Back from a customer who builds survey, inspection and firefighting drones. They want a folding quadcopter frame, sold bare: they fit their own motors, electronics and battery. We expect to sell 300 a year.

**What it carries.** 5 kg of payload and a 2.5 kg pack, 12 kg at take-off. Each arm must bear twice the hover thrust, and the landing gear a 2 g landing. The frame itself may weigh 2.8 kg.

**What it must fit**
- 1000 mm between opposite rotors, with 23-inch propellers.
- 60-size outrunners, up to 70 mm across, on M3 bolt circles of 22 to 35 mm. They turn about 70 times a second in hover, and the flight controller must not feel it.
- Controllers with 30.5 or 45 mm square hole patterns.
- A pack of 91 × 64 × 207 mm, changed in the field without tools. It must stay in even if the aircraft lands nose-down at 2 g.
- A payload up to 200 × 200 mm and 220 mm tall, hung under the belly.

**Transport.** Propellers off and motors on, it goes into a case 550 × 550 × 500 mm inside. One person packs it by hand, without tools. Nothing is unplugged, and arms must not flop about while it is carried.

**Weather.** They fly in rain, dust and hose spray, and ask for IP55.

**Money.** They will pay about €1,200, so it should cost us no more than €600 to make.

We have the usual workshop: saws, lathes, mills, a router, a laser and brake, printers, a welding bench and a lay-up room. Outside we can get castings, mouldings, extrusions, formed sheet, springs, heat treatment and plating.

## Design

**Loads and room**

Twelve kilograms on four rotors is 12 × 9.81 / 4 = 29.4 N each in hover, so each arm must bear about 60 N upwards at its rotor. A 2 g landing is 235 N, about 120 N on each of two legs. With the arms in an X, neighbouring rotors stand 1000 / √2 = 707 mm apart. A 23-inch propeller sweeps 584 mm, which leaves 123 mm between discs.

**Arms that fold with their wires in**

The arms can fold down or sideways. Folded down, a motor head would hang with its rim 390 − 272 − 33 = 85 mm above the ground, among grass and stones, and an unlocked arm would drop by itself. I fold sideways about vertical pins, all four the same way round. The hinge faces lie 228 mm from the centre, with the pin 11.5 mm off the tube's axis. Folded by 120 degrees, the frame with 70 mm motors would measure 572 mm square, too big for the case. At 130 degrees it measures 479 mm.

The lock must remove all play. A second pin through the joint, 23 mm from the first, would let the rotor move 272 × 0.05 / 23 = 0.6 mm for 0.05 mm of clearance, and more as it wears. Instead a fluted collar works as a union nut. Its lip pulls behind a flange on the fixed fork, and its M36 × 1.5 thread runs on the moving tongue, drawing two flat faces together. With grease, a hand torque of 3 N·m gives 3000 / (0.24 + 0.1 × 36) = 780 N. Unscrewed, it slides inboard and stays on the arm.

The doubled lift puts 60 × 0.272 = 16.3 N·m on the joint. The preload can resist at most 780 × 17 mm = 13.3 N·m before the faces tip about their edge, and their lower edge unloads well before that. The collar takes the rest. Even with the whole moment on its 1.0 mm wall under the flutes, it sees about 15 MPa, and the preload adds 7, against some 95 in fatigue. Strength is ample; stiffness is my worry, even in hover: a round face starts to open at 780 × 17 / 4 = 3.3 N·m, and hover brings 8.

Four nested disc springs under the pin's shoulder press a dry fibre washer with 840 N. At a friction of 0.4 and 4 mm mean radius that brakes the arm with 1.3 N·m. I estimate that a folded arm with its motor needs 1.1 when the frame is carried on its side.

A 12 mm passage takes a 10 mm loom through the hinge, 16 mm from the pin. Its two mouths part by 2 × 16 × sin 65° = 29 mm in folding, so the loom slides, fed from a loop in the hub.

For the tubes I order roll-wrapped carbon-epoxy laminate, 30 × 28 mm, 80 GPa along the tube. Aluminium of the same size would add about 0.14 kg over the four arms and be no stiffer. Where the inner tube leaves its doubler, 142 mm from the centre, 60 × 358 / 639 mm³ gives 34 MPa, and the 3 mm drain hole 12 mm further out sees 36 before its own concentration. Bending beyond the root clamps is 1.4 mm at the rotor, joints apart. Doublers 80 mm long back the tube where clamps squeeze it. The hinge fittings are 6061, turned and milled, bonded in on 30 mm spigots and dowelled.

Each motor mount is milled from billet; 1,200 a year from small batches doesn't justify a casting die at this price. Its slit neck is pinched and riveted after the motor face has been levelled. The hollow head gives a speed controller 62 mm across, 52 between its screw bosses, and 16.5 mm of depth. The cover under it carries no load, so it is 2 mm laminate; in aluminium the four would weigh 25 g more. Slots in the laser-cut motor plate cover the 22 to 35 mm circles.

**A hub to keep dry**

A one-piece milled hub would start as a billet of 222 × 278 × 45 mm, 7.5 kg of aluminium mostly turned to chips. The price rules that out. Two routed laminate plates, 2.5 mm thick and 40 mm apart, need no tooling. Split clamps at 76 and 122 mm from the centre hold each arm. The doubled lift pushes the outer clamp up with 60 × 424 / 46 = 553 N, and bends the hub with 2 × 60 × 0.354 = 42 N·m about its fore-and-aft centreline, two arms to a side. Even if each plate merely bent under half of that, the upper one would see about 230 MPa beside its opening, against 500 for this sheet.

The price also decides the canopy: an injection mould this size would weigh on every frame at 300 a year, so it is 2 mm ABS, vacuum-formed, with 3 degrees of draft. It squeezes a foam gasket from 3 to 2 mm. Foam seals surround the arms, and bonded seals sit under its four screws. The controller tray rides on four soft foam dampers, 2 N/mm in all. Under a 55 g controller that is 27 Hz, well below the rotors' 70.

**Payload between the legs, pack above it**

A pack on top would allow shorter legs, but its mounts and lead would have to pass through the canopy, which must keep out rain and hose spray. It goes into a box under the hub, whose underside is 257 mm above the ground. The frame then stands 443 mm high, which the case allows, so the legs need not fold. Upright legs from the same roots, 158 mm apart, would leave 138 mm between them, too narrow for the payload. Splayed by 21 degrees, they leave 221 mm at the box's underside and more below.

A leg is a 20 × 18 mm tube. At the socket's mouth 120 N acts on a lever of 119 mm, and 14.3 N·m / 270 mm³ is 53 MPa. If one foot takes all 120 N, the 16 × 14 mm skid sees 126 MPa beside its tee. Nose-down, with 120 N on each front foot, the leg bears √(14.3² + 21.4²) = 25.7 N·m, or 95 MPa. At 80 GPa, 126 MPa is 0.16% strain; holed carbon laminate is commonly allowed 0.4%. Milled tees join leg to skid, and a plug inside the leg keeps the tee's bolt from crushing it.

The box is five 1.5 mm routed panels and a door, on 6 mm square aluminium rails. At 2 g the pack bends the floor between its rails with 49 × 105 / 8 = 643 N·mm, which is only 9 MPa; 2 mm sheet would add 0.09 kg to the box for nothing. The sides are closed, since vents would let hose spray in on the pack. Four bent aluminium hangers carry the box. With pack and payload at 2 g each takes 37 N, and 37 × 10.5 / 30 mm³ gives 13 MPa at the bend. So they are 3 mm thick and slotted between the rails; plain 4 mm ones would add 0.04 kg. M3 threads in the lower rails, 105 × 96 mm apart, take the payload. The pack lies on foam, and shutting the door squeezes it endways by 2.5 mm between two bumpers. A spring bolt holds the door. Its spring pushes with about 3 N latched and 5.4 N drawn back, easy for a finger.

**Building and mending it**

Arms, legs and box are built apart. A bead of neutral silicone on rails and panel edges, not in the model yet, is to seal the box's seams as it is screwed together. The lower clamp halves are screwed to the lower plate, followed by hangers, tray and legs. Each arm is then laid in and capped before it is let go, so the arms stay put when the upper plate comes off. Upper plate, box and canopy follow. Peeled off its adhesive dampers, the tray lifts out through an opening in the upper plate. To change an arm, canopy, upper plate and two caps come off.

**Against the brief**

Five changes called for below are not yet in the model: its collars still have no positive catch, its hinge faces still open in hover, its dampers are still too stiff for light controllers, its battery box still has no seal at the door, and the last 0.1 kg has not been taken off.

- Wheelbase, motors, propellers and hole patterns: met; 123 mm between propeller discs, and 71 mm of room for the motor.
- Arm at twice hover thrust: missed while a collar can work loose. The tubes are lightly stressed, but the hinge is to be tested for play and fretting, since the faces partly open, and the hub plates for give. The larger face or preload that keeps the hinge shut in hover is to be worked out. The collar has no detent; preload and an O-ring must hold it against vibration. Should one work loose in flight, its arm folds and the aircraft falls: no frame may fly or be released until each collar has a positive catch, released by hand. To be worked out is how it holds the collar at whatever angle that comes tight, and still lets it slide inboard.
- 2 g landing: the leg holds, with 53 MPa on level ground and 95 nose-down; the hub plates at its socket are to be tested, and the socket's grip against the 8.2 N·m that twists the leg nose-down. The tees clear the ground by only 3 mm; the skids bend by 1 mm and the rubber squashes too, so a tee may touch; if so, the feet must be thicker.
- Frame mass, 2.8 kg: doubtful, since I estimate 2.7 to 2.9 kg; the first frame is to be weighed. Up to 0.1 kg must come off before release, plus what the other changes and the silicone add; how thin canopy and clamps can go is to be worked out.
- Case: met, 479 mm square and 443 mm high. The legs don't fold, so the height stays.
- Packing by hand: no tools needed, but 3 N·m on a 40 mm collar is to be tried by several people. Wires connected: to be tried with the buyer's loom, which must slide and bend in the hinge. Arms that don't flop: to be tested, since the brake's margin over the arm's weight is slim.
- Pack: door and latch need no tools, met; the buyer's plug has only about 17 mm in front of the pack, to be tried. Nose-down at 2 g it pushes with 49 N, about 15 N of it at the bolt: met.
- Payload: met if it hangs centred, with 25 N on each of its four threads at 2 g. Its room: met, 255 mm under the screw heads and 221 mm wide.
- Controller vibration: to be tested at 55 g. A 10 g controller sits at 45 Hz and still gets 70% of it: missed until the dampers are softer or the tray heavier.
- IP55: missed for the whole aircraft, because the battery box's door is unsealed and the motor heads are vented. The hub is to be tested, and its 2 mm weep holes and open arm tubes make the dust digit doubtful. Before release the door needs a seal; how it passes the hinge's notch, and whether one latch squeezes it all round, is to be worked out. Payload threads left empty must be closed with screws. The pack's heat in the closed box is to be tested. Would the buyer accept vented heads if motors and speed controllers are themselves sealed to IP55?
- €600: not costed; parts and hours are to be priced before release. Routed sheet, cut tube, the formed canopy and the absence of casting dies serve it.

design.py (build123d, millimetres) builds the pieces and their assembly, and ends with product, the parts list, where each made piece names the folder of its shop programs. Its other words: bodies: what moves as one, the first standing still; joins: how the copies of a body hold; joints: a tree, each at 0 in the pose drawn; after: joints that move first; holds_by: the pair that keeps a setting, or hand, or load; flexible: thin and springy; stops: copies that meet at the end of a range; springs: their two ends; order: each copy with the way it comes from, and how far; show: about six seconds of the product at work; set: formed after fitting; comes_out: pulls right out; carries: the load of its use; yearly: how many are made in a year; spec: the ratings, loads, sizes and flows of such a product; tools: tool points with their payload. Part 1 of 2:

FILE: design.py
"""Folding heavy-lift quadcopter frame, 1000 mm wheelbase, as sold: without motors, electronics or battery."""
import functools
import math

from build123d import *


# ---- Layout
WHEELBASE = 1000
ARM_Z = 390  # arm axes above the floor
ARM_ANGLES = (-45, 45, 135, 225)
HINGE_R = 228  # hub centre to the hinge's end faces
FOLD = 130
TRACK, SPLAY = 430, 21

# ---- Holes and fits
CLEAR = {2.5: 2.9, 3: 3.4}
PITCH = {2.5: 0.45, 3: 0.5, 6: 0.75}  # M6 is fine
CLAMP_PLAY = 0.1  # a clamp's bore over the largest tube
BOND = 0.2  # glue line, on diameter: epoxy with spacer beads, which keep the carbon off the anodised aluminium
LEAD_IN = 0.4
PIN_PLAY, PIN_PRESS = 0.05, 0.02  # holes reamed over and under an m6 pin
SLIT, SLIT_SAW = 1.5, 50  # width and diameter of the slitting saw
SPOT_D, SUNK_HEAD = 6.5, 5.6  # seat of an M3 head or nut; head of a countersunk M2.5

TUBE_STOCK = "3K twill carbon-epoxy tube, T700, roll-wrapped 0/90/0, 80 GPa along it, outside ground +0/-0.1"
SHEET_STOCK = "3K twill carbon-epoxy sheet, T300, 0/45/-45/90 symmetric, 45 GPa, 500 MPa"
ARM_D, LEG_D, SKID_D, TUBE_WALL = 30, 20, 16, 1
ARM_BORE = ARM_D - 2 * TUBE_WALL
TIP_R = 463  # the outer tube's end, from the hub's centre
DOUBLER_L, CROSS_HOLE_AT, CROSS_HOLE = 80, 20, 3.3
DOUBLER_WINDOW = 7  # clears rivet and root screw, however the doubler settles in its glue
DRAIN_D, DRAIN_AT = 3, 12  # under each arm tube, beyond its doubler
SKID_L = 390

# ---- Hub
HUB_W, HUB_L, HUB_CORNER = 222, 278, 135
NOSE_W, NOSE_R, SHOULDER_R = 117, 21, 13
PLATE_T, PLATE_RIM = 2.5, 1
HUB_GAP = 40  # between the plates
UPPER_INSET, UPPER_L = 6, 230
HATCH, LEAD_SLOT = (84, 104), (36, 18)  # openings in the upper plate
CLAMP_RS = (76, 122)
CLAMP_W, CLAMP_T, CLAMP_PITCH, CLAMP_SPLIT = 44, 8, 36, 0.6
CLAMP_EYE, CLAMP_EYE_AT, CLAMP_TAP = 4, (12, 15.5), 8  # lightening holes; thread from each face
CAP_PITCH, CAP_TAP, CAP_BORE, CAP_SINK = 22, 6.5, 6, 7  # the upper plate's screws; the clamp screws' counterbores
STANDOFF_AF, STANDOFF_TAP = 5.5, 8
POST_FRONT, POST_REAR = (96, -63), (40, 80)
POST_L, POST_STUD = 16, 6
TRAY, TRAY_T = (64, 84), 2
CONTROLLER_PATTERNS = (30.5, 45)  # M3 squares of standard flight controllers
DAMPER_AT, DAMPER_D, DAMPER_H = (22, 32), 8, 10  # 2 N/mm in all: 27 Hz under a 55 g controller, 45 Hz under a 10 g one; the rotors hover at 70
DAMPER_STOCK = "open-cell polyurethane foam, modulus 0.1 MPa, adhesive on both faces"
GROMMET_Y, GROMMET_HOLE, GROMMET_BORE, GROMMET_D, GROMMET_SEAT_D = -82, 25, 19, 31, 34
GROMMET_PANEL, GROMMET_LIP, GROMMET_SKIN = 1.5, 2, 0.8
WEEP_D, WEEP_Y = 2, 112  # drain the hub's floor fore and aft, in the shelter of the battery box
GASKET_T, GASKET_SET, GASKET_W = 3, 2, 5  # free, squeezed, wide
SEAL_W, SEAL_H, SEAL_R, SEAL_GRIP = 42, 37.5, 3, 2.6
SEAL_T, SEAL_SLOPE = 7, 4  # a wedge, so that the canopy's leaning wall squeezes it 28% all over

# ---- Canopy, measured from its rim
CANOPY_WALL, CANOPY_DRAFT, CANOPY_EDGE, HOLLOW_EDGE = 2, 3, 8, 2.8
CROWN_X = (0, 20, 38, 50, 61, 73, 87, 101, 116)
CROWN = (  # y, then the heights at CROWN_X: a channel between two ridges, falling to the shoulders
    (-144, (44.5, 44.5, 44.5, 45, 45, 45, 45, 45, 45)),
    (-108, (52, 55, 55, 58, 58.5, 57.5, 56, 55, 53)),
    (-72, (61, 62, 62.5, 64.5, 66.5, 63.5, 60, 58, 55)),
    (-36, (64.5, 64.5, 65.5, 68, 70, 66.5, 61.5, 59, 56)),
    (0, (65.5, 65.5, 66.5, 69, 71, 67.5, 62, 59, 56)),
    (36, (65, 65, 66, 68, 70, 66.5, 61.5, 58, 55)),
    (72, (61.5, 62, 63, 65, 66.5, 63, 58, 56, 53)),
    (108, (53, 53.5, 54.5, 56, 57, 55, 52.5, 51, 50)),
    (144, (42, 42, 42.5, 43, 43, 43, 43, 43, 43)))
WAIST_X, WAIST_Z, WAIST_L, WAIST_R = 101, 48, 86, 3  # the step along each side
DIMPLE_X, DIMPLE_ENDS, DIMPLE_R = 65, ((-76, 68), (46, 74)), 4.5  # a spindle sunk into each ridge: y and z of its tips
SEAT_D, SEAT_DRAFT = 8, 30  # the front screws' seats run out level with the shoulder, so that no rain stands in them
GUTTER_L = 12  # the rear seats lie deeper, and drain aft
BONDED_SEAL, BONDED_WEB, BONDED_LIP = (7.5, 3.6, 1), 4.7, 0.15  # outside, bore, thick; inside of its steel ring
NOTCH_W = 32

# ---- Fold hinge, measured from its end faces
FLANGE_D, FLANGE_L, NECK_L, SPIGOT_L = 34.3, 15, 11, 30  # on the fork: the collar's lip pulls behind the flange
NOSE_D, THREAD_D, THREAD_PITCH, THREAD_FROM, THREAD_TO = 34, 36, 1.5, 5, 17  # on the tongue
THREAD_UNDER, THREAD_OVER = 0.08, 0.1  # cut under size on the tongue and over size in the collar, for their anodising
HINGE_BORE, HINGE_WEB = 24, 10
WIRE_WAY, WIRE_Y, WIRE_MOUTH_R, WIRE_BACK = 12, -4.5, 2, 1  # a sleeved loom of 10 slides through it, and through the open root to a loop in the hub
DOWEL_D, DOWEL_L, DOWEL_AT, DOWEL_HOLE, DOWEL_SUNK = 3, 4, 15, 3.2, 0.1  # under each spigot: it clocks the tube and backs up the glue
PIVOT_Y, KNUCKLE_R, KNUCKLE_FILLET, RELIEF_R = 11.5, 5, 2.5, 7.5
TONGUE_T, TONGUE_EYE, TONGUE_PLAY = 7, 4.2, 0.5  # the eye is loose on the pin, so that the end faces take the collar's pull
SLOT_R, EAR_SEAT_D, EAR_SEAT_Z = 2, 11, 8.5
PIN_D, PIN_L, PIN_HEAD_D, PIN_HEAD_L, PIN_SLOT = 4, 12, 6, 5, (1, 1.5)
WASHER_D, WASHER_BORE, WASHER_T, WASHER_BOSS = 10, 6, 1, (5.9, 0.6)
SHIM_T, DISC_D, DISC_BORE, DISC_T, DISC_CONE, DISC_PLAY = 0.5, 8, 4.2, 0.4, 0.2, 0.2
DISCS, DISC_SET = 4, 0.15  # nested and greased, they press the dry fibre washer with 840 N: 1.3 N m holds a folded arm with its motor
COLLAR_D, COLLAR_L, COLLAR_LIP, COLLAR_NOSE_D, COLLAR_TAPER = 40, 37, 5, 35, 5
LIP_BORE, COLLAR_BORE, COLLAR_THREAD_L, COLLAR_RELIEF = 30.3, 34.5, 11.5, (36.4, 3)
FLUTES, FLUTE_D, FLUTE_DEPTH = 14, 10, 0.8
RING_CORD, RING_GROOVE_D, RING_GROOVE_W = 1.5, 32.5, 2
COLLAR_TURNS = 26

# ---- Motor mount, measured from the rotor axis at the height of the tube's axis
HEAD_D, HEAD_TOP, HEAD_BOTTOM, HEAD_WALL = 66, 10, -11, 2
MOTOR_PLATE_T, COVER_T, SEAT_PLAY = 2.5, 2, 0.4
NECK_D, NECK_END, FLARE_R, FLARE_W = 33, -71, 80, 24
MOUTH_D, MOUTH_Z = 22, 2.5  # the wires' way from the tube
RIM_SCREW_R, BOSS_R, RIM_TAP = 29, 3, 7
LUG_X, LUG_Z, LUG_R, LUG_W = -63, -19.5, 4, 12
MOTOR_HOLE, MOTOR_CIRCLES = 10, (22, 35)  # takes the M3 bolt circles of 60-size outrunners, 22 to 35
MOTOR_ROOM = 71  # clears the bell of a 6010 outrunner
WIRE_SLOT_R, WIRE_SLOT_W, WIRE_SLOT_ANGLE = 29, 3, 44
RIVET_D, RIVET_HEAD, RIVET_RIM, RIVET_CROWN, RIVET_BULB, RIVET_MANDREL = 3.2, 6.7, 0.45, 1.3, 4.6, 2
RIVET_HOLE = 3.6  # in the mount: with the root screw's hole it leaves 1.5 degrees each way to level the motor

# ---- Landing gear, measured along the leg
SLEEVE_D = 24
SOCKET_L, SOCKET_FLOOR = 46, 10
SOCKET_HEAD_X, SOCKET_HEAD_W, SOCKET_HEAD_Z = (-17.5, 13), 46, -9
SOCKET_SCREWS, SOCKET_GRIP = (16, 35), 3.5
SOCKET_LUG_W, SOCKET_PINCH = 14, (-13.8, 6)  # pinch screw: off the axis, above the mouth
SOCKET_LOCK_Z = -17  # a cross screw keeps the leg from twisting
TEE_D, TEE_L, TEE_H, TEE_FLOOR, TEE_CONE, TEE_TIP_D, TEE_FILLET = 21, 32, 33, 14.5, 15, 18, 3
TEE_BOLT_Z, TEE_SCREW_Z, TEE_BOLT_SEAT, TEE_SCREW_SEAT = 26.5, 11.3, 11.4, 10.5
PLUG_L, PLUG_BORE, PLUG_BORE_L = 55, 14, 35  # bonded into the leg's foot: solid through the tee, hollow above it
PLUG_TAIL_D, PLUG_PLAY, PLUG_CLEAR, PIP_D, PIP_L = 14, 0.1, 0.3, 4, 2  # its tail stands in the tee, its pip in the skid
FOOT_D, FOOT_L, FOOT_END, FOOT_BELLY, FOOT_MOUTH_D, FOOT_GRIP = 27, 22, 5, 9, 20, 0.8

# ---- Battery box, measured from the middle of its underside
BOX_W, BOX_H, BOX_Z, PANEL_T = 114, 90, 257, 1.5
BOX_L = 240
PACK = (91, 207, 64)  # the 6S 22,000 mAh battery that the foam is cut for
RAIL, RAIL_END_TAP = 6, 8
DECK_SCREW_YS, SIDE_SCREW_YS = (-100, -70, 70, 100), (-60, 108)
HANGER_Y, HANGER_W, HANGER_T, HANGER_FOOT, HANGER_HOLE_X, HANGER_PITCH = 37, 20, 3, 19, 48, 11
HANGER_SLOT = (62, 10)  # lightens it between the rails
PAYLOAD_YS = (-48, 48)  # M3 in the rails, reached from below through the floor
PAD, PAD_T, PAD_R = (88, 196), 10, 6
GUIDE, GUIDE_ZS, GUIDE_X = (8, 10), (17, 73), 30  # foam strips, 2 clear of the pack's sides and 3 of its top
BUMPER, BUMPER_Z, BUMPER_SQUEEZE = (50, 25), 30, 2.5  # foam on back and door: shutting the door clamps the pack between them
DOOR_GAP, DOOR_TOP = 0.5, 89
DOOR_OPEN = 202.7  # it hangs straight down; pushed further, its strip meets the floor's edge
STRIP_W, STRIP_T, STRIP_SCREW_X, STRIP_SCREW_ZS = 16, 7, 5.3, (11, 49)
DOOR_PIVOT_Z, DOOR_PIN_D, EAR_TOP = 4, 3, 8.5
BLOCK_W, BLOCK_EYE, BLOCK_PLAY, BLOCK_SCREW_YS = 8, 3.3, 0.3, (-114, -105)
BOLT_W, BOLT_T, BOLT_PLAY, BOLT_THROW, BOLT_CATCH, BOLT_TAIL = 5, 5, 0.2, 4.5, 3, 5
BOLT_RAMP, BOLT_TIP = 25, 0.3  # degrees to the door's travel; ramp and groove are greased
KNOB_Z, KNOB_D, KNOB_H, KNOB_NECK, KNOB_THREAD, KNOB_RELIEF = 43, 6, 3.5, 4, 4.4, (1, 2.3)
KNOB_SLOT = 1  # for a screwdriver; the knob is set with threadlocker
SPRING_D, SPRING_WIRE, SPRING_L, SPRING_FREE, SPRING_COILS = 4.6, 0.5, 18, 24, 16
KEEPER_T, KEEPER_WINDOW, KEEPER_SCREW_YS = 4, (8, 5.6), (-113, -105)
KEEPER_RAMP, KEEPER_RAMP_L, KEEPER_LAND = 20, 4, 1.5  # under its nose

# ---- Sizes that follow
LOWER_Z = ARM_Z - HUB_GAP / 2 - PLATE_T
UPPER_Z = ARM_Z + HUB_GAP / 2
RIM_Z = LOWER_Z + PLATE_T + GASKET_SET
SEAT_Z = UPPER_Z + PLATE_T + POST_L + CANOPY_WALL - RIM_Z
ROOT_R = CLAMP_RS[1] + CROSS_HOLE_AT - DOUBLER_L
INNER_TUBE_L = HINGE_R - FLANGE_L - NECK_L - ROOT_R
OUTER_TUBE_L = TIP_R - HINGE_R - THREAD_TO
COLLAR_X = -FLANGE_L - COLLAR_LIP  # the lip's outer face when it is tight
COLLAR_END = COLLAR_X + COLLAR_L
COLLAR_THREAD = (COLLAR_END - COLLAR_THREAD_L, COLLAR_END)
FORK_DOWEL_X, TONGUE_DOWEL_X = -FLANGE_L - NECK_L - DOWEL_AT, THREAD_TO + DOWEL_AT
FORK_GAP = (-TONGUE_T / 2 - WASHER_T, TONGUE_T / 2 + TONGUE_PLAY)
SHIM_Z = TONGUE_T / 2 - DISC_CONE - DISCS * DISC_T - SHIM_T  # unloaded, the discs lie flush in the tongue
PIN_Z = TONGUE_T / 2 - DISC_SET  # its shoulder
CLAMP_H = (HUB_GAP - CLAMP_SPLIT) / 2
RIVET_GRIP = NECK_D / 2 - ARM_BORE / 2
TUBE_STOP = TIP_R - WHEELBASE / 2
RIVET_X = TUBE_STOP - CROSS_HOLE_AT
SKID_Z = FOOT_D / 2
LEG_SPAN = (LOWER_Z - SKID_Z) / math.cos(math.radians(SPLAY))
LEG_L = round(LEG_SPAN - SOCKET_FLOOR - TEE_FLOOR, 1)
PLUG_Z = SKID_D / 2 + PLUG_CLEAR
LEG_ROOT_X = TRACK / 2 - LEG_SPAN * math.sin(math.radians(SPLAY))
SOCKET_TOP = Plane(origin=(0, 0, 0), x_dir=Vector(1, 0, 0).rotate(Axis.Y, SPLAY), z_dir=Vector(0, 0, 1).rotate(Axis.Y, SPLAY))
RAIL_X = BOX_W / 2 - PANEL_T - RAIL / 2
RAIL_ZS = (PANEL_T + RAIL / 2, BOX_H - PANEL_T - RAIL / 2)
DOOR_Y = -BOX_L / 2 - DOOR_GAP  # the door's inner face
DOOR_BOTTOM = PANEL_T + 2 * DOOR_GAP  # its lower edge swings clear of the floor
DOOR_PIVOT_Y = DOOR_Y - PANEL_T - STRIP_T / 2
BLOCK_T = DOOR_PIVOT_Z + BLOCK_EYE - PANEL_T
BOLT_Y = DOOR_Y - PANEL_T - (BOLT_T + BOLT_PLAY) / 2
BOLT_Z = KNOB_Z - BOLT_TAIL
BOLT_L = BOX_H + BOLT_CATCH - BOLT_Z
KNOB_NECK_L = STRIP_T - BOLT_T + BOLT_PLAY / 2
KEEPER_NOSE = BOLT_Y - KEEPER_WINDOW[1] / 2 - KEEPER_LAND - KEEPER_RAMP_L
BUMPER_T = (BOX_L + DOOR_GAP - PACK[1] + BUMPER_SQUEEZE) / 2
HANGER_H = LOWER_Z - BOX_Z
LEG_LOCK_Z = LEG_L + SOCKET_FLOOR + SOCKET_LOCK_Z

# ---- Tubes: diameter, length, and cross holes (along, in the +x or -x wall, diameter)
INNER_TUBE = (ARM_D, INNER_TUBE_L, [(CLAMP_RS[1] - ROOT_R, 1, CROSS_HOLE), (DOUBLER_L + DRAIN_AT, -1, DRAIN_D), (INNER_TUBE_L - DOWEL_AT, -1, DOWEL_HOLE)])
OUTER_TUBE = (ARM_D, OUTER_TUBE_L, [(DOWEL_AT, -1, DOWEL_HOLE), (OUTER_TUBE_L - DOUBLER_L - DRAIN_AT, -1, DRAIN_D), (OUTER_TUBE_L - CROSS_HOLE_AT, 1, CROSS_HOLE)])
DOUBLER = (ARM_BORE - BOND, DOUBLER_L, [(DOUBLER_L - CROSS_HOLE_AT, 1, DOUBLER_WINDOW)])
LEG_TUBE = (LEG_D, LEG_L, [*[(TEE_BOLT_Z - TEE_FLOOR, side, CLEAR[3]) for side in (1, -1)], (LEG_LOCK_Z, -1, CROSS_HOLE)])
SKID_TUBE = (SKID_D, SKID_L, [(SKID_L / 2, 1, PIP_D + BOND)])

UP, DOWN = (Align.CENTER, Align.CENTER, Align.MIN), (Align.CENTER, Align.CENTER, Align.MAX)


def four(x, y):
    return [(sx * x, sy * y) for sx in (1, -1) for sy in (1, -1)]


def on_arms(*spots):
    """Spots given along and across an arm, on all four arms."""
    return [tuple(Vector(*spot).rotate(Axis.Z, a))[:2] for a in ARM_ANGLES for spot in spots]


CLAMP_HOLES = on_arms(*[(r, s * CLAMP_PITCH / 2) for r in CLAMP_RS for s in (1, -1)])
CAP_HOLES = on_arms(*[(r, s * CAP_PITCH / 2) for r in CLAMP_RS for s in (1, -1)])
ROOT_HOLES = on_arms((CLAMP_RS[1], 0))
SOCKET_HOLES = [(s * LEG_ROOT_X + x, y) for s in (1, -1) for x, y in four(SOCKET_SCREWS[0] / 2, SOCKET_SCREWS[1] / 2)]
POST_HOLES = [(s * x, y) for x, y in (POST_FRONT, POST_REAR) for s in (1, -1)]
HANGER_HOLES = [(x, y + s * HANGER_PITCH / 2) for x, y in four(HANGER_HOLE_X, HANGER_Y) for s in (1, -1)]
RIM_HOLES = on_arms((RIM_SCREW_R, 0))
DECK_HOLES = [(s * RAIL_X, y) for s in (1, -1) for y in DECK_SCREW_YS]
GUIDE_SPOTS = [*[(s * ((BOX_W - GUIDE[0]) / 2 - PANEL_T), z) for s in (1, -1) for z in GUIDE_ZS], *[(s * GUIDE_X, BOX_H - PANEL_T - GUIDE[1] / 2) for s in (1, -1)]]
STRIP_HOLES = [(s * STRIP_SCREW_X, z) for s in (1, -1) for z in STRIP_SCREW_ZS]


# ---------------------------------------------------------------- Hub
def hub_outline(inset=0):
    """The hub in plan: bowed noses, corner faces square to the arms, straight sides."""
    diagonal = HUB_CORNER * math.sqrt(2)
    with BuildSketch() as plan:
        with BuildLine():
            for s in (1, -1):
                nose = Vector(NOSE_W / 2, diagonal - NOSE_W / 2) * s
                shoulder = Vector(HUB_W / 2, diagonal - HUB_W / 2) * s
                ThreePointArc((-nose.X, nose.Y), (0, s * HUB_L / 2), nose)
                Polyline(nose, shoulder, (shoulder.X, -shoulder.Y), (nose.X, -nose.Y))
        make_face()
        fillet(plan.vertices().filter_by(lambda v: abs(v.X) < NOSE_W / 2 + 1), NOSE_R)
        fillet(plan.vertices().filter_by(lambda v: abs(v.X) > HUB_W / 2 - 1), SHOULDER_R)
        if inset:
            offset(amount=-inset)
    return plan.sketch


@functools.cache
def canopy_body(wall=0):
    """The canopy's outer form, or with a wall the room inside it."""
    with BuildPart() as crown:
        for y, heights in CROWN:
            with BuildSketch(Plane.XZ.offset(-y)):
                with BuildLine():
                    half = [(x, z - wall) for x, z in zip(CROWN_X, heights)]
                    top = Spline([(-x, z) for x, z in half[:0:-1]] + half)
                    Polyline(top @ 1, (CROWN_X[-1], -5), (-CROWN_X[-1], -5), top @ 0)
                make_face()
        loft()
    with BuildPart() as dimple:
        front, rear = (Vector(DIMPLE_X, y, z) for y, z in DIMPLE_ENDS)
        half = (rear - front).length / 2 * math.sqrt(1 + wall / DIMPLE_R)
        with BuildSketch(Plane(origin=(front + rear) / 2, x_dir=rear - front, z_dir=(1, 0, 0))):
            with BuildLine():
                ThreePointArc((-half, 0), (0, DIMPLE_R + wall), (half, 0))
                Line((half, 0), (-half, 0))
            make_face()
        revolve(axis=Axis(front, rear - front))
    with BuildPart() as waist:
        with BuildSketch(Plane.XY.offset(WAIST_Z - wall)):
            with Locations((WAIST_X + 20, 0)):
                RectangleRounded(40 + 2 * wall, WAIST_L + 2 * wall, 12 + wall)
        extrude(amount=25, taper=-10)
        fillet(waist.edges().group_by(Axis.Z)[0], WAIST_R + wall)
    with BuildPart() as body:
        extrude(hub_outline(PLATE_RIM + wall), 80, taper=CANOPY_DRAFT)
        add(crown.part, mode=Mode.INTERSECT)
        fillet(body.faces().filter_by(GeomType.BSPLINE)[0].edges(), CANOPY_EDGE - wall)
        for hollow in (dimple.part, waist.part):
            add([hollow, hollow.mirror(Plane.YZ)], mode=Mode.SUBTRACT)
            if not wall:
                fillet(body.edges(Select.NEW), HOLLOW_EDGE)
        with BuildSketch(Plane.XY.offset(SEAT_Z - wall)):
            with Locations(*POST_HOLES[:2]):
                Circle((SEAT_D + wall) / 2)
            with Locations(*[(x, y + GUTTER_L / 2) for x, y in POST_HOLES[2:]]):
                SlotCenterToCenter(GUTTER_L, SEAT_D + wall, rotation=90)
        extrude(amount=6, taper=-SEAT_DRAFT, mode=Mode.SUBTRACT)
    return body.part


def make_canopy():
    with BuildPart() as canopy:
        add(canopy_body())
        add(canopy_body(CANOPY_WALL), mode=Mode.SUBTRACT)
        for angle in ARM_ANGLES:
            with BuildSketch(Plane.YZ.rotated((0, 0, angle)).offset(HUB_CORNER - 10)):
                SlotCenterPoint((0, 0), (0, ARM_Z - RIM_Z), NOTCH_W)
            extrude(amount=15, mode=Mode.SUBTRACT)
        with Locations(*[(x, y, SEAT_Z) for x, y in POST_HOLES]):
            Hole(CLEAR[3] / 2, 2 * CANOPY_WALL)
    return canopy.part


def make_lower_plate():
    with BuildPart() as plate:
        extrude(hub_outline(), PLATE_T)
        with Locations(*CLAMP_HOLES, *SOCKET_HOLES, *POST_HOLES, *HANGER_HOLES):
            Hole(CLEAR[3] / 2)
        with Locations((0, WEEP_Y), (0, -WEEP_Y)):
            Hole(WEEP_D / 2)
        with Locations((0, GROMMET_Y, PLATE_T)):
            CounterBoreHole(GROMMET_HOLE / 2, GROMMET_SEAT_D / 2, PLATE_T - GROMMET_PANEL)
    return plate.part


def make_upper_plate():
    with BuildPart() as plate:
        extrude(hub_outline(UPPER_INSET), PLATE_T)
        Box(HUB_W, UPPER_L, PLATE_T, align=UP, mode=Mode.INTERSECT)
        with BuildSketch():
            RectangleRounded(*HATCH, 12)
            with Locations((0, GROMMET_Y), (0, -GROMMET_Y)):
                SlotOverall(*LEAD_SLOT)
        extrude(amount=PLATE_T, mode=Mode.SUBTRACT)
        with Locations(*CAP_HOLES, *SOCKET_HOLES, *POST_HOLES, *CLAMP_HOLES):  # the last let a key reach the clamp screws
            Hole(CLEAR[3] / 2)
        with Locations(*ROOT_HOLES):
            Hole(SPOT_D / 2)
    return plate.part


def clamp_half():
    """Half of an arm's clamp, above the tube's axis."""
    with BuildPart() as half:
        with BuildSketch(Plane.YZ):
            with Locations((0, CLAMP_SPLIT / 2)):
                Rectangle(CLAMP_W, CLAMP_H, align=UP[1:])
            Circle(ARM_D / 2, mode=Mode.SUBTRACT)
        extrude(amount=CLAMP_T / 2, both=True)
    return half.part


def make_root_clamp():
    """Screwed to the lower plate before the arm is laid in it."""
    with BuildPart() as clamp:
        add(clamp_half())
        with Locations(Plane.YZ), Locations(*[(s * CLAMP_EYE_AT[0], CLAMP_EYE_AT[1]) for s in (1, -1)]):
            Hole(CLAMP_EYE / 2)
        with GridLocations(0, CLAMP_PITCH, 1, 2):
            Hole((3 - PITCH[3]) / 2)
        with Locations((0, 0, CLAMP_SPLIT / 2), (0, 0, HUB_GAP / 2 - CLAMP_TAP)), GridLocations(0, CLAMP_PITCH, 1, 2):
            Cylinder(3 / 2, CLAMP_TAP, align=UP, mode=Mode.SUBTRACT)
    return clamp.part


def make_clamp_cap():
    with BuildPart() as cap:
        add(clamp_half())
        with Locations((0, 0, HUB_GAP / 2)):
            with GridLocations(0, CLAMP_PITCH, 1, 2):
                CounterBoreHole(CLEAR[3] / 2, CAP_BORE / 2, CAP_SINK)
            with GridLocations(0, CAP_PITCH, 1, 2):
                CounterBoreHole((3 - PITCH[3]) / 2, 3 / 2, CAP_TAP, CAP_TAP + 1)
        Hole(3 / 2)  # M3, for the screw that stops the tube turning
    return cap.part


def make_tray():
    with BuildPart() as tray:
        with BuildSketch():
            RectangleRounded(*TRAY, 8)
            SlotOverall(24, 12, rotation=90, mode=Mode.SUBTRACT)
        extrude(amount=TRAY_T)
        for pattern in CONTROLLER_PATTERNS:
            with GridLocations(pattern, pattern, 2, 2):
                Hole(CLEAR[3] / 2)
    return tray.part


def make_tray_damper():
    with BuildPart() as damper:
        Cylinder(DAMPER_D / 2, DAMPER_H, align=UP)
    return damper.part


def make_gasket():
    with BuildPart() as gasket:
        extrude(hub_outline(PLATE_RIM / 2), GASKET_T)
        extrude(hub_outline(GASKET_W), GASKET_T, mode=Mode.SUBTRACT)
    return gasket.part


def make_arm_seal():
    """Its back lies on the outer clamp at z = 0; y is up, and its foot stands on the gasket."""
    with BuildPart() as seal:
        with BuildSketch():
            with Locations((0, RIM_Z - ARM_Z)):
                RectangleRounded(SEAL_W, SEAL_H, SEAL_R, align=UP[1:])
        extrude(amount=2 * SEAL_T, taper=1)
        bore = (ARM_D - SEAL_GRIP) / 2
        Cone(bore, bore + 2 * SEAL_T * math.tan(math.radians(1)), 2 * SEAL_T, align=UP, mode=Mode.SUBTRACT)
        split(bisect_by=Plane(Pos(0, 0, SEAL_T) * Rot(-SEAL_SLOPE, 0, 0)), keep=Keep.BOTTOM)
    return seal.part


# ---------------------------------------------------------------- Arms
def tube(d, length, holes):
    """A tube along z from 0, with its cross holes."""
    with BuildPart() as piece:
        with BuildSketch():
            Circle(d / 2)
            Circle(d / 2 - TUBE_WALL, mode=Mode.SUBTRACT)
        extrude(amount=length)
        for at, side, hole_d in holes:
            with BuildSketch(Plane.YZ):
                with Locations((0, at)):
                    Circle(hole_d / 2)
            extrude(amount=side * d, mode=Mode.SUBTRACT)
    return piece.part


def make_inner_tube():
    return tube(*INNER_TUBE)


def make_outer_tube():
    return tube(*OUTER_TUBE)


def make_doubler():
    return tube(*DOUBLER)


def hinge_profile(way):
    """A hinge half seen along its pin: end face, knuckle, and the bevel that stops the fold. way: 1 outboard, -1 inboard."""
    reach, pivot = 2 * THREAD_D, Vector(0, PIVOT_Y)
    bevel = pivot + Vector(way * math.sin(math.radians(FOLD / 2)), math.cos(math.radians(FOLD / 2))) * reach
    with BuildSketch() as profile:
        with BuildLine():
            Polyline(pivot, bevel, (bevel.X, -THREAD_D), (0, -THREAD_D), close=True)
        make_face()
        with Locations(pivot):
            Circle(KNUCKLE_R)
        fillet(profile.vertices().filter_by(lambda v: (Vector(v) - pivot).length < RELIEF_R and v.X * way > -0.01), KNUCKLE_FILLET)
    return profile.sketch


def fork_outline():
    """The fork as turned: (x, radius) from the spigot's end to the ears' tips, and back through the bore."""
    neck, flange = -FLANGE_L - NECK_L, FLANGE_D / 2
    end, spigot = neck - SPIGOT_L, (ARM_BORE - BOND) / 2
    outside = [(end, spigot - LEAD_IN), (end + LEAD_IN, spigot), (neck, spigot), (neck, ARM_D / 2 - LEAD_IN), (neck + LEAD_IN, ARM_D / 2), (-FLANGE_L, ARM_D / 2),
               (-FLANGE_L, flange - LEAD_IN), (LEAD_IN - FLANGE_L, flange), (KNUCKLE_R, flange)]
    return outside, [(KNUCKLE_R, 0), (-HINGE_WEB, 0), (-HINGE_WEB, HINGE_BORE / 2), (end, HINGE_BORE / 2)]


def tongue_outline():
    """The tongue as turned, in the same order."""
    end, spigot = THREAD_TO + SPIGOT_L, (ARM_BORE - BOND) / 2
    outside = [(end, spigot - LEAD_IN), (end - LEAD_IN, spigot), (THREAD_TO, spigot), (THREAD_TO, THREAD_D / 2 - LEAD_IN), (THREAD_TO - LEAD_IN, THREAD_D / 2),
               (THREAD_FROM + (THREAD_D - NOSE_D) / 2, THREAD_D / 2), (THREAD_FROM, NOSE_D / 2), (-KNUCKLE_R, NOSE_D / 2)]
    return outside, [(-KNUCKLE_R, 0), (HINGE_WEB, 0), (HINGE_WEB, HINGE_BORE / 2), (end, HINGE_BORE / 2)]


def turned(outside, inside):
    with BuildSketch() as section:
        with BuildLine():
            Polyline(*outside, *inside, close=True)
        make_face()
    return section.sketch


def hinge_half(outline, way, dowel_x):
    """What fork and tongue share: turned body, knuckle, a wire way with blunt mouths, and the dowel's hole."""
    with BuildPart() as half:
        revolve(turned(*outline), Axis.X)
        extrude(hinge_profile(way), THREAD_D, both=True, mode=Mode.INTERSECT)
        with Locations(Plane.YZ), Locations((WIRE_Y, 0)):
            Hole(WIRE_WAY / 2)
        front, back = half.edges(Select.LAST).filter_by(GeomType.CIRCLE).sort_by(Axis.X, reverse=way < 0)
        fillet(front, WIRE_MOUTH_R)
        chamfer(back, WIRE_BACK)
        with Locations((dowel_x, 0, 0)):
            Cylinder((DOWEL_D - PIN_PRESS) / 2, ARM_D, align=DOWN, mode=Mode.SUBTRACT)
    return half.part


def make_hinge_fork():
    with BuildPart() as fork:
        add(hinge_half(fork_outline(), -1, FORK_DOWEL_X))
        with BuildSketch(Plane.YZ.offset(-RELIEF_R)):
            with Locations((PIVOT_Y - RELIEF_R, FORK_GAP[0])):
                RectangleRounded(3 * RELIEF_R, FORK_GAP[1] - FORK_GAP[0], SLOT_R, align=Align.MIN)
        extrude(amount=2 * RELIEF_R, mode=Mode.SUBTRACT)
        with Locations((0, PIVOT_Y, EAR_SEAT_Z)):  # a flat for the drills to start on
            Cylinder(EAR_SEAT_D / 2, FLANGE_D, align=UP, mode=Mode.SUBTRACT)
        with Locations((0, PIVOT_Y)):  # the lower ear is reamed, the upper one tapped
            Hole(PIN_D / 2)
            Cylinder(PIN_HEAD_D / 2, FLANGE_D, align=UP, mode=Mode.SUBTRACT)
    return fork.part


def make_hinge_tongue():
    with BuildPart() as tongue:
        add(hinge_half(tongue_outline(), 1, TONGUE_DOWEL_X))
        for side in (1, -1):  # room for the fork's ears
            with BuildSketch(Plane.XY.offset(side * TONGUE_T / 2)):
                with Locations((0, PIVOT_Y)):
                    Circle(RELIEF_R)
            extrude(amount=side * THREAD_D, mode=Mode.SUBTRACT)
        with Locations((0, PIVOT_Y, -TONGUE_T / 2)):  # centres the thrust washer
            Cylinder(WASHER_BOSS[0] / 2, WASHER_BOSS[1], align=DOWN)
        with Locations((0, PIVOT_Y, TONGUE_T / 2)):  # holds shim and discs
            CounterBoreHole(TONGUE_EYE / 2, (DISC_D + DISC_PLAY) / 2, TONGUE_T / 2 - SHIM_Z)
    return tongue.part


def make_hinge_pin():
    """Its threaded head presses the disc springs with its shoulder, at z = 0; it is set with threadlocker."""
    with BuildPart() as pin:
        Cylinder(PIN_HEAD_D / 2, PIN_HEAD_L, align=UP)
        chamfer(pin.edges().filter_by(GeomType.CIRCLE), LEAD_IN)
        Cylinder((PIN_D - PIN_PLAY) / 2, PIN_L, align=DOWN)
        chamfer(pin.edges().group_by(Axis.Z)[0], 2 * LEAD_IN)
        with Locations((0, 0, PIN_HEAD_L)):
            Box(PIN_HEAD_D, *PIN_SLOT, align=DOWN, mode=Mode.SUBTRACT)
    return pin.part


def collar_outline():
    """A union nut, greased at thread and lip: at 3 N m it draws the tongue onto the fork with 800 N.

    As turned: (x, radius) from its lip to its mouth, and back through the bore: thread, relief, pilot, lip, O-ring groove."""
    groove, lip, relief = COLLAR_X + (COLLAR_LIP - RING_GROOVE_W) / 2, COLLAR_X + COLLAR_LIP, COLLAR_THREAD[0] - COLLAR_RELIEF[1]
    outside = [(COLLAR_X, COLLAR_NOSE_D / 2), (COLLAR_X + COLLAR_TAPER, COLLAR_D / 2), (COLLAR_END - 0.8, COLLAR_D / 2), (COLLAR_END, COLLAR_D / 2 - 0.8)]
    inside = [(COLLAR_END, THREAD_D / 2 + LEAD_IN), (COLLAR_END - LEAD_IN, THREAD_D / 2), (COLLAR_THREAD[0], THREAD_D / 2),
              (COLLAR_THREAD[0], COLLAR_RELIEF[0] / 2), (relief, COLLAR_RELIEF[0] / 2), (relief, COLLAR_BORE / 2), (lip, COLLAR_BORE / 2),
              (lip, LIP_BORE / 2 + LEAD_IN), (lip - LEAD_IN, LIP_BORE / 2), (groove + RING_GROOVE_W, LIP_BORE / 2),
              (groove + RING_GROOVE_W, RING_GROOVE_D / 2), (groove, RING_GROOVE_D / 2), (groove, LIP_BORE / 2), (COLLAR_X, LIP_BORE / 2)]
    return outside, inside


def make_lock_collar():
    with BuildPart() as collar:
        revolve(turned(*collar_outline()), Axis.X)
        with BuildSketch(Plane.YZ):
            with PolarLocations((COLLAR_D + FLUTE_D) / 2 - FLUTE_DEPTH, FLUTES):
                Circle(FLUTE_D / 2)
        extrude(amount=COLLAR_L, both=True, mode=Mode.SUBTRACT)
    return collar.part


def mouth(piece, tube_d, play=CLAMP_PLAY):
    """The round edges of a tube's seat."""
    return piece.edges().filter_by(GeomType.CIRCLE).filter_by(lambda e: abs(2 * e.radius - tube_d - play) < 0.01)


MOUNT_SAW = (NECK_END + 11, -ARM_D / 2 - SLIT_SAW / 2 + 4)  # the slitting saw's centre at full depth


def make_motor_mount():
    with BuildPart() as mount:
        with BuildSketch(Plane.XY.offset(HEAD_BOTTOM)) as plan:
            Circle(HEAD_D / 2)
            Rectangle(-NECK_END, FLARE_W, align=(Align.MAX, Align.CENTER))
            fillet(plan.vertices().filter_by(lambda v: NECK_END + 1 < v.X < 0), FLARE_R)
        extrude(amount=HEAD_TOP - HEAD_BOTTOM)
        with BuildSketch(Plane.YZ.offset(NECK_END)):
            Circle(NECK_D / 2)
        extrude(amount=-NECK_END - HEAD_D / 4)
        with BuildSketch(Plane.XZ):  # pinch lug
            SlotCenterPoint((LUG_X, LUG_Z / 2), (LUG_X, LUG_Z), 2 * LUG_R)
        extrude(amount=LUG_W / 2, both=True)
        for z, way in ((HEAD_TOP - MOTOR_PLATE_T, 1), (HEAD_BOTTOM + COVER_T, -1)):  # seats of plate and cover
            with BuildSketch(Plane.XY.offset(z)):
                Circle((HEAD_D + SEAT_PLAY) / 2)
            extrude(amount=way * NECK_D, mode=Mode.SUBTRACT)
        with Locations((0, 0, HEAD_TOP)):
            Cylinder(MOTOR_ROOM / 2, NECK_D, align=UP, mode=Mode.SUBTRACT)
        with BuildSketch() as room:  # for the speed controller
            Circle(HEAD_D / 2 - HEAD_WALL)
            with Locations(*RIM_HOLES):
                Circle(BOSS_R, mode=Mode.SUBTRACT)
            fillet(room.vertices().filter_by(lambda v: abs(v.Y) > 1 and Vector(v).length > HEAD_D / 2 - HEAD_WALL - 0.01), 4.5)
        extrude(amount=NECK_D, both=True, mode=Mode.SUBTRACT)
        with BuildSketch(Plane.YZ.offset(NECK_END)):
            Circle((ARM_D + CLAMP_PLAY) / 2)
        extrude(amount=TUBE_STOP - NECK_END, mode=Mode.SUBTRACT)
        chamfer(mouth(mount, ARM_D).sort_by(Axis.X)[0], LEAD_IN)
        with BuildSketch(Plane.YZ.offset(TUBE_STOP)):
            with Locations((0, MOUTH_Z)):
                Circle(MOUTH_D / 2)
        extrude(amount=-TUBE_STOP - HEAD_D / 4, mode=Mode.SUBTRACT)
        with BuildSketch(Plane.XZ):
            with Locations(MOUNT_SAW):
                Circle(SLIT_SAW / 2)
        extrude(amount=SLIT / 2, both=True, mode=Mode.SUBTRACT)
        for d, way in ((CLEAR[3], 1), (3, -1)):  # the pinch screw is free in one jaw and tapped into the other
            with BuildSketch(Plane.XZ):
                with Locations((LUG_X, LUG_Z)):
                    Circle(d / 2)
            extrude(amount=way * LUG_W / 2, mode=Mode.SUBTRACT)
        with Locations((RIVET_X, 0, 0)):
            Cylinder(RIVET_HOLE / 2, NECK_D, align=UP, mode=Mode.SUBTRACT)
        with Locations(*RIM_HOLES):
            Hole((2.5 - PITCH[2.5]) / 2)
        with Locations(*[(x, y, z) for x, y in RIM_HOLES for z in (HEAD_TOP - MOTOR_PLATE_T - RIM_TAP, HEAD_BOTTOM + COVER_T)]):
            Cylinder(2.5 / 2, RIM_TAP, align=UP, mode=Mode.SUBTRACT)
    return mount.part


def make_motor_plate():
    with BuildPart() as plate:
        with BuildSketch():
            Circle(HEAD_D / 2)
            Circle(MOTOR_HOLE / 2, mode=Mode.SUBTRACT)
            with PolarLocations(sum(MOTOR_CIRCLES) / 4, 4, 45):
                SlotCenterToCenter((MOTOR_CIRCLES[1] - MOTOR_CIRCLES[0]) / 2, CLEAR[3], mode=Mode.SUBTRACT)
            for angle in (0, 180):
                with BuildLine(mode=Mode.PRIVATE):
                    arc = CenterArc((0, 0), WIRE_SLOT_R, angle - WIRE_SLOT_ANGLE / 2, WIRE_SLOT_ANGLE)
                SlotArc(arc, WIRE_SLOT_W, mode=Mode.SUBTRACT)
        extrude(amount=MOTOR_PLATE_T)
        with Locations(*[(x, y, MOTOR_PLATE_T) for x, y in RIM_HOLES]):
            CounterSinkHole(CLEAR[2.5] / 2, SUNK_HEAD / 2, counter_sink_angle=90)
    return plate.part


def make_mount_cover():
    with BuildPart() as cover:
        with BuildSketch():
            Circle(HEAD_D / 2)
            with GridLocations(0, 9, 1, 5):  # cooling and draining
                SlotOverall(32, 4, mode=Mode.SUBTRACT)
        extrude(amount=COVER_T)
        with Locations(*[(x, y, COVER_T) for x, y in RIM_HOLES]):
            CounterSinkHole(CLEAR[2.5] / 2, SUNK_HEAD / 2, counter_sink_angle=90)
    return cover.part


# ---------------------------------------------------------------- Landing gear
SOCKET_SAW = (-LEG_D / 2 - SLIT_SAW / 2 + 5, -SOCKET_L + 2)  # the slitting saw's centre at full depth


def make_leg_socket():
    inboard, outboard = SOCKET_HEAD_X
    with BuildPart() as socket:
        with BuildSketch(Plane.XY.offset(-SOCKET_L)) as section:
            Circle(SLEEVE_D / 2)
            Rectangle(-inboard, SOCKET_LUG_W, align=(Align.MAX, Align.CENTER))
            fillet(section.vertices().filter_by(lambda v: inboard + 1 < v.X < 0), 4.5)
            fillet(section.vertices().group_by(Axis.X)[0], 1)
        extrude(amount=SOCKET_L + SOCKET_HEAD_Z)
        with BuildSketch(Plane.XY.offset(SOCKET_HEAD_Z)):
            with Locations(((inboard + outboard) / 2, 0)):
                RectangleRounded(outboard - inboard, SOCKET_HEAD_W, 4)
        extrude(amount=-2 * SOCKET_HEAD_Z)
        split(bisect_by=SOCKET_TOP, keep=Keep.BOTTOM)
        with Locations((0, 0, -SOCKET_FLOOR)):
            Cylinder((LEG_D + CLAMP_PLAY) / 2, SOCKET_L, align=DOWN, mode=Mode.SUBTRACT)
        chamfer(mouth(socket, LEG_D).sort_by(Axis.Z)[0], LEAD_IN)
        with Locations(Plane.YZ), Locations((0, SOCKET_LOCK_Z)):
            Cylinder(3 / 2, SLEEVE_D, align=DOWN, mode=Mode.SUBTRACT)
        with Locations(SOCKET_TOP.offset(-SOCKET_GRIP)), GridLocations(*SOCKET_SCREWS, 2, 2):
            Cylinder(SPOT_D / 2, SOCKET_L, align=DOWN, mode=Mode.SUBTRACT)
            Hole(CLEAR[3] / 2)
        with BuildSketch(Plane.XZ):
            with Locations(SOCKET_SAW):
                Circle(SLIT_SAW / 2)
        extrude(amount=SLIT / 2, both=True, mode=Mode.SUBTRACT)
        with Locations(Plane.XZ), Locations((SOCKET_PINCH[0], SOCKET_PINCH[1] - SOCKET_L)):
            Cylinder(CLEAR[3] / 2, SLEEVE_D, align=UP, mode=Mode.SUBTRACT)
            Cylinder(3 / 2, SLEEVE_D, align=DOWN, mode=Mode.SUBTRACT)
        with Locations(Plane.XZ.offset(SOCKET_LUG_W / 2)), Locations((SOCKET_PINCH[0], SOCKET_PINCH[1] - SOCKET_L)):
            Cylinder(SPOT_D / 2, SLEEVE_D, align=UP, mode=Mode.SUBTRACT)
    return socket.part


def make_leg_tube():
    return tube(*LEG_TUBE)


def make_skid_tube():
    return tube(*SKID_TUBE)


def plug_outline():
    """The leg plug as turned: (z, radius) from its pip to its top, and back through the bore."""
    pip, tail, body, top = PIP_D / 2, (PLUG_TAIL_D - PLUG_PLAY) / 2, (LEG_D - BOND) / 2 - TUBE_WALL, TEE_FLOOR + PLUG_L
    outside = [(PLUG_Z - PIP_L, pip - LEAD_IN), (PLUG_Z - PIP_L + LEAD_IN, pip), (PLUG_Z, pip), (PLUG_Z, tail - LEAD_IN), (PLUG_Z + LEAD_IN, tail),
               (TEE_FLOOR, tail), (TEE_FLOOR, body), (top - LEAD_IN, body), (top, body - LEAD_IN)]
    return outside, [(top, PLUG_BORE / 2), (top - PLUG_BORE_L, PLUG_BORE / 2), (top - PLUG_BORE_L, 0), (PLUG_Z - PIP_L, 0)]


def make_leg_plug():
    """It backs the leg's wall against the bolt and a heel landing, and pins the skid. It lies along x, measured from the skid's axis."""
    with BuildPart() as plug:
        revolve(turned(*plug_outline()), Axis.X)
        with Locations((TEE_BOLT_Z, 0)):
            Hole(CLEAR[3] / 2)
        with Locations((TEE_SCREW_Z, 0)):
            Hole(3 / 2)
    return plug.part


def make_tee():
    with BuildPart() as tee:
        with BuildSketch(Plane.YZ):
            Polygon((0, 0), (TEE_TIP_D / 2, 0), (SLEEVE_D / 2, TEE_CONE), (SLEEVE_D / 2, TEE_H), (0, TEE_H), align=None)
        revolve(axis=Axis.Z)
        Cylinder(TEE_D / 2, TEE_L, rotation=(90, 0, 0))
        fillet(tee.edges().filter_by(GeomType.BSPLINE), TEE_FILLET)
        Cylinder((SKID_D + BOND) / 2, TEE_L, rotation=(90, 0, 0), mode=Mode.SUBTRACT)
        with Locations((0, 0, TEE_FLOOR)):
            Cylinder((LEG_D + BOND) / 2, TEE_H, align=UP, mode=Mode.SUBTRACT)
        chamfer([mouth(tee, LEG_D, BOND).sort_by(Axis.Z)[-1], mouth(tee, SKID_D, BOND).sort_by(Axis.Y)[-1]], LEAD_IN)
        Cylinder(PLUG_TAIL_D / 2, TEE_H, align=UP, mode=Mode.SUBTRACT)
        with Locations(Plane.YZ):
            with Locations((0, TEE_BOLT_Z)):
                Hole(CLEAR[3] / 2)
            with Locations((0, TEE_SCREW_Z)):
                Cylinder(CLEAR[3] / 2, SLEEVE_D, align=UP, mode=Mode.SUBTRACT)
            with Locations((0, TEE_BOLT_Z, TEE_BOLT_SEAT), (0, TEE_BOLT_Z, -TEE_BOLT_SEAT - 5), (0, TEE_SCREW_Z, TEE_SCREW_SEAT)):
                Cylinder(SPOT_D / 2, 5, align=UP, mode=Mode.SUBTRACT)
    return tee.part


def make_foot():
    with BuildPart() as foot:
        with BuildSketch(Plane.XZ) as section:
            Polygon((0, 0), (FOOT_D / 2 - 0.5, 0), (FOOT_D / 2, FOOT_BELLY), (FOOT_D / 2 - 0.3, FOOT_BELLY + 5), (FOOT_MOUTH_D / 2, FOOT_L), (0, FOOT_L), align=None)
            fillet(section.vertices().filter_by(lambda v: v.X > 1 and v.Y not in (FOOT_BELLY, FOOT_L)), 4)
        revolve(axis=Axis.Z)
        with Locations((0, 0, FOOT_END)):
            Cylinder((SKID_D - FOOT_GRIP) / 2, FOOT_L, align=UP, mode=Mode.SUBTRACT)
        chamfer(foot.edges().group_by(Axis.Z)[-1].sort_by(SortBy.RADIUS)[0], 0.8)
    return foot.part


# ---------------------------------------------------------------- Battery box
def make_box_side():
    with BuildPart() as side:
        with BuildSketch():
            Rectangle(BOX_L, BOX_H, align=UP[1:])
        extrude(amount=PANEL_T)
        with Locations(*[(y, z) for y in (*SIDE_SCREW_YS, -HANGER_Y, HANGER_Y) for z in RAIL_ZS]):
            Hole(CLEAR[3] / 2)
    return side.part


def deck(screw_ys):
    """Floor or roof: it lies between the sides, on the rails."""
    with BuildPart() as panel:
        Box(BOX_W - 2 * PANEL_T, BOX_L, PANEL_T, align=UP)
        with Locations(*DECK_HOLES, *[(0, y) for y in screw_ys]):
            Hole(CLEAR[3] / 2)
    return panel.part


def make_box_floor():
    with BuildPart() as floor:
        add(deck(BLOCK_SCREW_YS))
        with Locations(*[(s * RAIL_X, y) for s in (1, -1) for y in PAYLOAD_YS]):
            Hole(CLEAR[3] / 2)
    return floor.part


def make_box_roof():
    with BuildPart() as roof:
        add(deck(KEEPER_SCREW_YS))
        with Locations((0, GROMMET_Y)):
            Hole(GROMMET_HOLE / 2)
    return roof.part


def make_box_back():
    with BuildPart() as back:
        with BuildSketch():
            RectangleRounded(BOX_W, BOX_H, 1, align=UP[1:])
        extrude(amount=PANEL_T)
        with Locations(*[(s * RAIL_X, z) for s in (1, -1) for z in RAIL_ZS]):
            Hole(CLEAR[3] / 2)
    return back.part


def make_box_rail():
    with BuildPart() as rail:
        Box(RAIL, BOX_L, RAIL)
        with Locations(*[(0, y) for y in (*DECK_SCREW_YS, *PAYLOAD_YS)]):
            Hole(3 / 2)
        with Locations(Plane.YZ), Locations(*[(y, 0) for y in (*SIDE_SCREW_YS, -HANGER_Y, HANGER_Y)]):
            Hole(3 / 2)
        with Locations(Plane.XZ.offset(-BOX_L / 2)):
            Cylinder(3 / 2, RAIL_END_TAP, align=UP, mode=Mode.SUBTRACT)
            Cylinder((3 - PITCH[3]) / 2, RAIL_END_TAP + 1, align=UP, mode=Mode.SUBTRACT)
    return rail.part


def make_box_hanger():
    """Its inner face lies on x = 0, and its foot turns inward under the hub."""
    with BuildPart() as hanger:
        with BuildSketch(Plane.XZ) as section:
            Polygon((0, 0), (HANGER_T, 0), (HANGER_T, HANGER_H), (HANGER_T - HANGER_FOOT, HANGER_H), (HANGER_T - HANGER_FOOT, HANGER_H - HANGER_T), (0, HANGER_H - HANGER_T), align=None)
            fillet(section.vertices().sort_by_distance((0, HANGER_H - HANGER_T))[0], HANGER_T)
            fillet(section.vertices().sort_by_distance((HANGER_T, HANGER_H))[0], 2 * HANGER_T)
        extrude(amount=HANGER_W / 2, both=True)
        with BuildSketch(Plane.YZ):
            with Locations((0, BOX_H / 2)):
                SlotOverall(*HANGER_SLOT, rotation=90)
        extrude(amount=HANGER_T, mode=Mode.SUBTRACT)
        with Locations(Plane.YZ), Locations(*[(0, z) for z in RAIL_ZS]):
            Hole(CLEAR[3] / 2)
        with Locations((HANGER_HOLE_X - BOX_W / 2, 0, HANGER_H)), GridLocations(0, HANGER_PITCH, 1, 2):
            Hole(CLEAR[3] / 2, 2 * HANGER_T)
    return hanger.part


def make_battery_pad():
    with BuildPart() as pad:
        with BuildSketch():
            RectangleRounded(*PAD, PAD_R)
        extrude(amount=PAD_T)
    return pad.part


def make_battery_guide():
    with BuildPart() as guide:
        Box(GUIDE[0], PAD[1], GUIDE[1])
    return guide.part

def make_battery_bumper():
    with BuildPart() as bumper:
        Box(*BUMPER, BUMPER_T, align=UP)
    return bumper.part


def make_door():
    with BuildPart() as door:
        with BuildSketch():
            with Locations((0, DOOR_BOTTOM)):
                RectangleRounded(BOX_W, DOOR_TOP - DOOR_BOTTOM, 1, align=UP[1:])
            RectangleRounded(BLOCK_W + 1, 2 * EAR_TOP, 1.2, mode=Mode.SUBTRACT)
        extrude(amount=PANEL_T)
        with Locations(*STRIP_HOLES):
            Hole(CLEAR[2.5] / 2)
    return door.part


def make_door_strip():
    """Hinge leaf and latch housing in one. It lies on the door at z = 0, with y up the door."""
    seat = BOLT_Z - SPRING_L
    with BuildPart() as strip:
        with BuildSketch(Plane.YZ):
            with Locations((DOOR_PIVOT_Z, STRIP_T / 2)):
                Circle(STRIP_T / 2)
                Rectangle(DOOR_TOP - DOOR_PIVOT_Z, STRIP_T, align=(Align.MIN, Align.CENTER))
                Circle((DOOR_PIN_D - PIN_PRESS) / 2, mode=Mode.SUBTRACT)
        extrude(amount=STRIP_W / 2, both=True)
        with BuildSketch():
            with Locations((0, EAR_TOP)):
                Rectangle(BLOCK_W + BLOCK_PLAY, 2 * STRIP_T, align=(Align.CENTER, Align.MAX))
            with Locations((0, KNOB_Z - BOLT_THROW / 2)):
                SlotCenterToCenter(BOLT_THROW - 0.2, KNOB_NECK + 0.2, rotation=90)
        extrude(amount=STRIP_T, mode=Mode.SUBTRACT)
        with BuildSketch():  # the bolt's groove, with a flat seat for its spring
            with Locations((0, seat)):
                Rectangle(BOLT_W + BOLT_PLAY, DOOR_TOP, align=UP[1:])
                SlotOverall(BOLT_W + 4, 3.5, align=UP[1:])
        extrude(amount=BOLT_T + BOLT_PLAY, mode=Mode.SUBTRACT)
        with Locations(*STRIP_HOLES):
            Hole(2.5 / 2)
    return strip.part


def make_hinge_block():
    """It lies on the floor, lower than the battery's pad, and its eye stands out through the door."""
    with BuildPart() as block:
        with BuildSketch(Plane.YZ):
            with Locations((DOOR_PIVOT_Y, PANEL_T)):
                Rectangle(BLOCK_SCREW_YS[1] + 4 - DOOR_PIVOT_Y, BLOCK_T, align=(Align.MIN, Align.MIN))
            with Locations((DOOR_PIVOT_Y, DOOR_PIVOT_Z)):
                Circle(BLOCK_EYE)
                Circle((DOOR_PIN_D + PIN_PLAY) / 2, mode=Mode.SUBTRACT)
        extrude(amount=BLOCK_W / 2, both=True)
        with Locations(*[(0, y) for y in BLOCK_SCREW_YS]):
            Hole(3 / 2)
    return block.part


def make_latch_keeper():
    nose, tail = KEEPER_NOSE, KEEPER_SCREW_YS[1] + 4
    with BuildPart() as keeper:
        with BuildSketch():
            with Locations((0, (nose + tail) / 2)):
                RectangleRounded(STRIP_W, tail - nose, 2)
            with Locations((0, BOLT_Y)):
                RectangleRounded(*KEEPER_WINDOW, 1.6, mode=Mode.SUBTRACT)
        extrude(amount=KEEPER_T)
        split(bisect_by=Plane(Pos(0, nose + KEEPER_RAMP_L, 0) * Rot(-KEEPER_RAMP, 0, 0)), keep=Keep.TOP)
        with Locations(*[(0, y) for y in KEEPER_SCREW_YS]):
            Hole(3 / 2)
    return keeper.part


def make_latch_bolt():
    with BuildPart() as bolt:
        Box(BOLT_W, BOLT_T, BOLT_L, align=UP)
        split(bisect_by=Plane(Pos(0, BOLT_TIP - BOLT_T / 2, BOLT_L) * Rot(-BOLT_RAMP, 0, 0)), keep=Keep.BOTTOM)  # lead-in, for pushing the door shut
        with Locations(Plane.XZ), Locations((0, BOLT_TAIL)):
            Hole(3 / 2)
    return bolt.part


def make_latch_knob():
    with BuildPart() as knob:
        with Locations((0, 0, KNOB_NECK_L)):
            Cylinder(KNOB_D / 2, KNOB_H, align=UP)
        chamfer(knob.edges().group_by(Axis.Z)[-1], LEAD_IN)
        Cylinder(KNOB_NECK / 2, KNOB_NECK_L, align=UP)
        Cylinder(3 / 2, KNOB_THREAD, align=DOWN)
        chamfer(knob.edges().group_by(Axis.Z)[0], LEAD_IN)
        with BuildSketch(Plane.XY.offset(-KNOB_RELIEF[0])):  # thread relief
            Circle(3 / 2)
            Circle(KNOB_RELIEF[1] / 2, mode=Mode.SUBTRACT)
        extrude(amount=KNOB_RELIEF[0], mode=Mode.SUBTRACT)
        with Locations((0, 0, KNOB_NECK_L + KNOB_H)):
            Box(KNOB_D, KNOB_SLOT, KNOB_SLOT, align=DOWN, mode=Mode.SUBTRACT)
    return knob.part


def make_latch_spring():
    return ring(SPRING_D, SPRING_D - 2 * SPRING_WIRE, SPRING_L)


# ---------------------------------------------------------------- Bought parts
def ring(d, bore, height):
    with BuildPart() as piece:
        Cylinder(d / 2, height, align=UP)
        Hole(bore / 2)
    return piece.part


def make_screw(standard, d, length):
    """A hexagon socket screw: ISO4762 cap, ISO7380 button or ISO10642 countersunk head."""
    head_d, head_h, key = {("ISO4762", 3): (5.5, 3, 2.5), ("ISO7380", 3): (5.7, 1.65, 2), ("ISO7380", 2.5): (4.7, 1.4, 1.5), ("ISO10642", 2.5): (5.6, 0, 1.5)}[standard, d]
    with BuildPart() as screw:
        Cylinder(d / 2, length, align=DOWN)
        chamfer(screw.edges().group_by(Axis.Z)[0], 0.12 * d)
        if standard == "ISO10642":
            Cone(d / 2, head_d / 2, (head_d - d) / 2, align=DOWN)
        else:
            Cylinder(head_d / 2, head_h, align=UP)
            fillet(screw.edges().group_by(Axis.Z)[-1], 0.3 if standard == "ISO4762" else head_h - 0.2)
        with BuildSketch(Plane.XY.offset(head_h)):
            RegularPolygon(key / 2, 6, major_radius=False)
        extrude(amount=-0.4 * d, mode=Mode.SUBTRACT)
    return screw.part


def make_lock_nut():
    d, flats, body, height = 3, 5.5, 2.4, 4
    with BuildPart() as nut:
        with BuildSketch():
            RegularPolygon(flats / 2, 6, major_radius=False)
        extrude(amount=body)
        Cylinder(flats / 2 - 0.15, height, align=UP)
        fillet(nut.edges().group_by(Axis.Z)[-1], 0.5)
        Hole(d / 2)
    return nut.part


def make_pin(d, length):
    with BuildPart() as pin:
        Cylinder(d / 2, length, align=UP)
        chamfer(pin.edges().filter_by(GeomType.CIRCLE), d / 10)
    return pin.part


def make_o_ring(bore, cord):
    with BuildPart() as o_ring:
        Torus((bore + cord) / 2, cord / 2)
    return o_ring.part


def make_disc_spring():
    """Drawn unloaded."""
    with BuildPart() as disc:
        with BuildSketch(Plane.XZ) as section:
            Polygon((DISC_D / 2, 0), (DISC_D / 2, DISC_T), (DISC_BORE / 2, DISC_T + DISC_CONE), (DISC_BORE / 2, DISC_CONE), align=None)
            fillet(section.vertices(), 0.12 * DISC_T)
        revolve(axis=Axis.Z)
    return disc.part


def make_seal_lip():
    """The rubber inside a bonded seal's steel ring."""
    bore, web, t = BONDED_SEAL[1] / 2, BONDED_WEB / 2, BONDED_SEAL[2]
    ridge = (2 * bore + web) / 3
    with BuildPart() as lip:
        with BuildSketch(Plane.XZ):
            Polygon((bore, 0.3 * t), (ridge, -BONDED_LIP), (web, 0), (web, t), (ridge, t + BONDED_LIP), (bore, 0.7 * t), align=None)
        revolve(axis=Axis.Z)
    return lip.part


def hexagon_bar(length):
    with BuildPart() as bar:
        Cylinder(0.59 * STANDOFF_AF, length, align=UP)
        chamfer(bar.edges().filter_by(GeomType.CIRCLE), 0.08 * STANDOFF_AF)
        with BuildSketch():
            RegularPolygon(STANDOFF_AF / 2, 6, major_radius=False, rotation=30)
        extrude(amount=length, mode=Mode.INTERSECT)
    return bar.part


def make_standoff():
    with BuildPart() as standoff:
        add(hexagon_bar(HUB_GAP))
        with Locations((0, 0, 0), (0, 0, HUB_GAP - STANDOFF_TAP)):
            Cylinder(3 / 2, STANDOFF_TAP, align=UP, mode=Mode.SUBTRACT)
    return standoff.part


def make_canopy_post():
    undercut = 1.5 * PITCH[3]
    with BuildPart() as post:
        add(hexagon_bar(POST_L))
        with Locations((0, 0, POST_L)):
            Cylinder(3 / 2, POST_STUD, align=DOWN, mode=Mode.SUBTRACT)
        Cylinder(3 / 2 - 0.65 * PITCH[3], undercut, align=DOWN)
        with Locations((0, 0, -undercut)):
            Cylinder(3 / 2, POST_STUD - undercut, align=DOWN)
        chamfer(post.edges().group_by(Axis.Z)[0], 0.6 * PITCH[3])
    return post.part
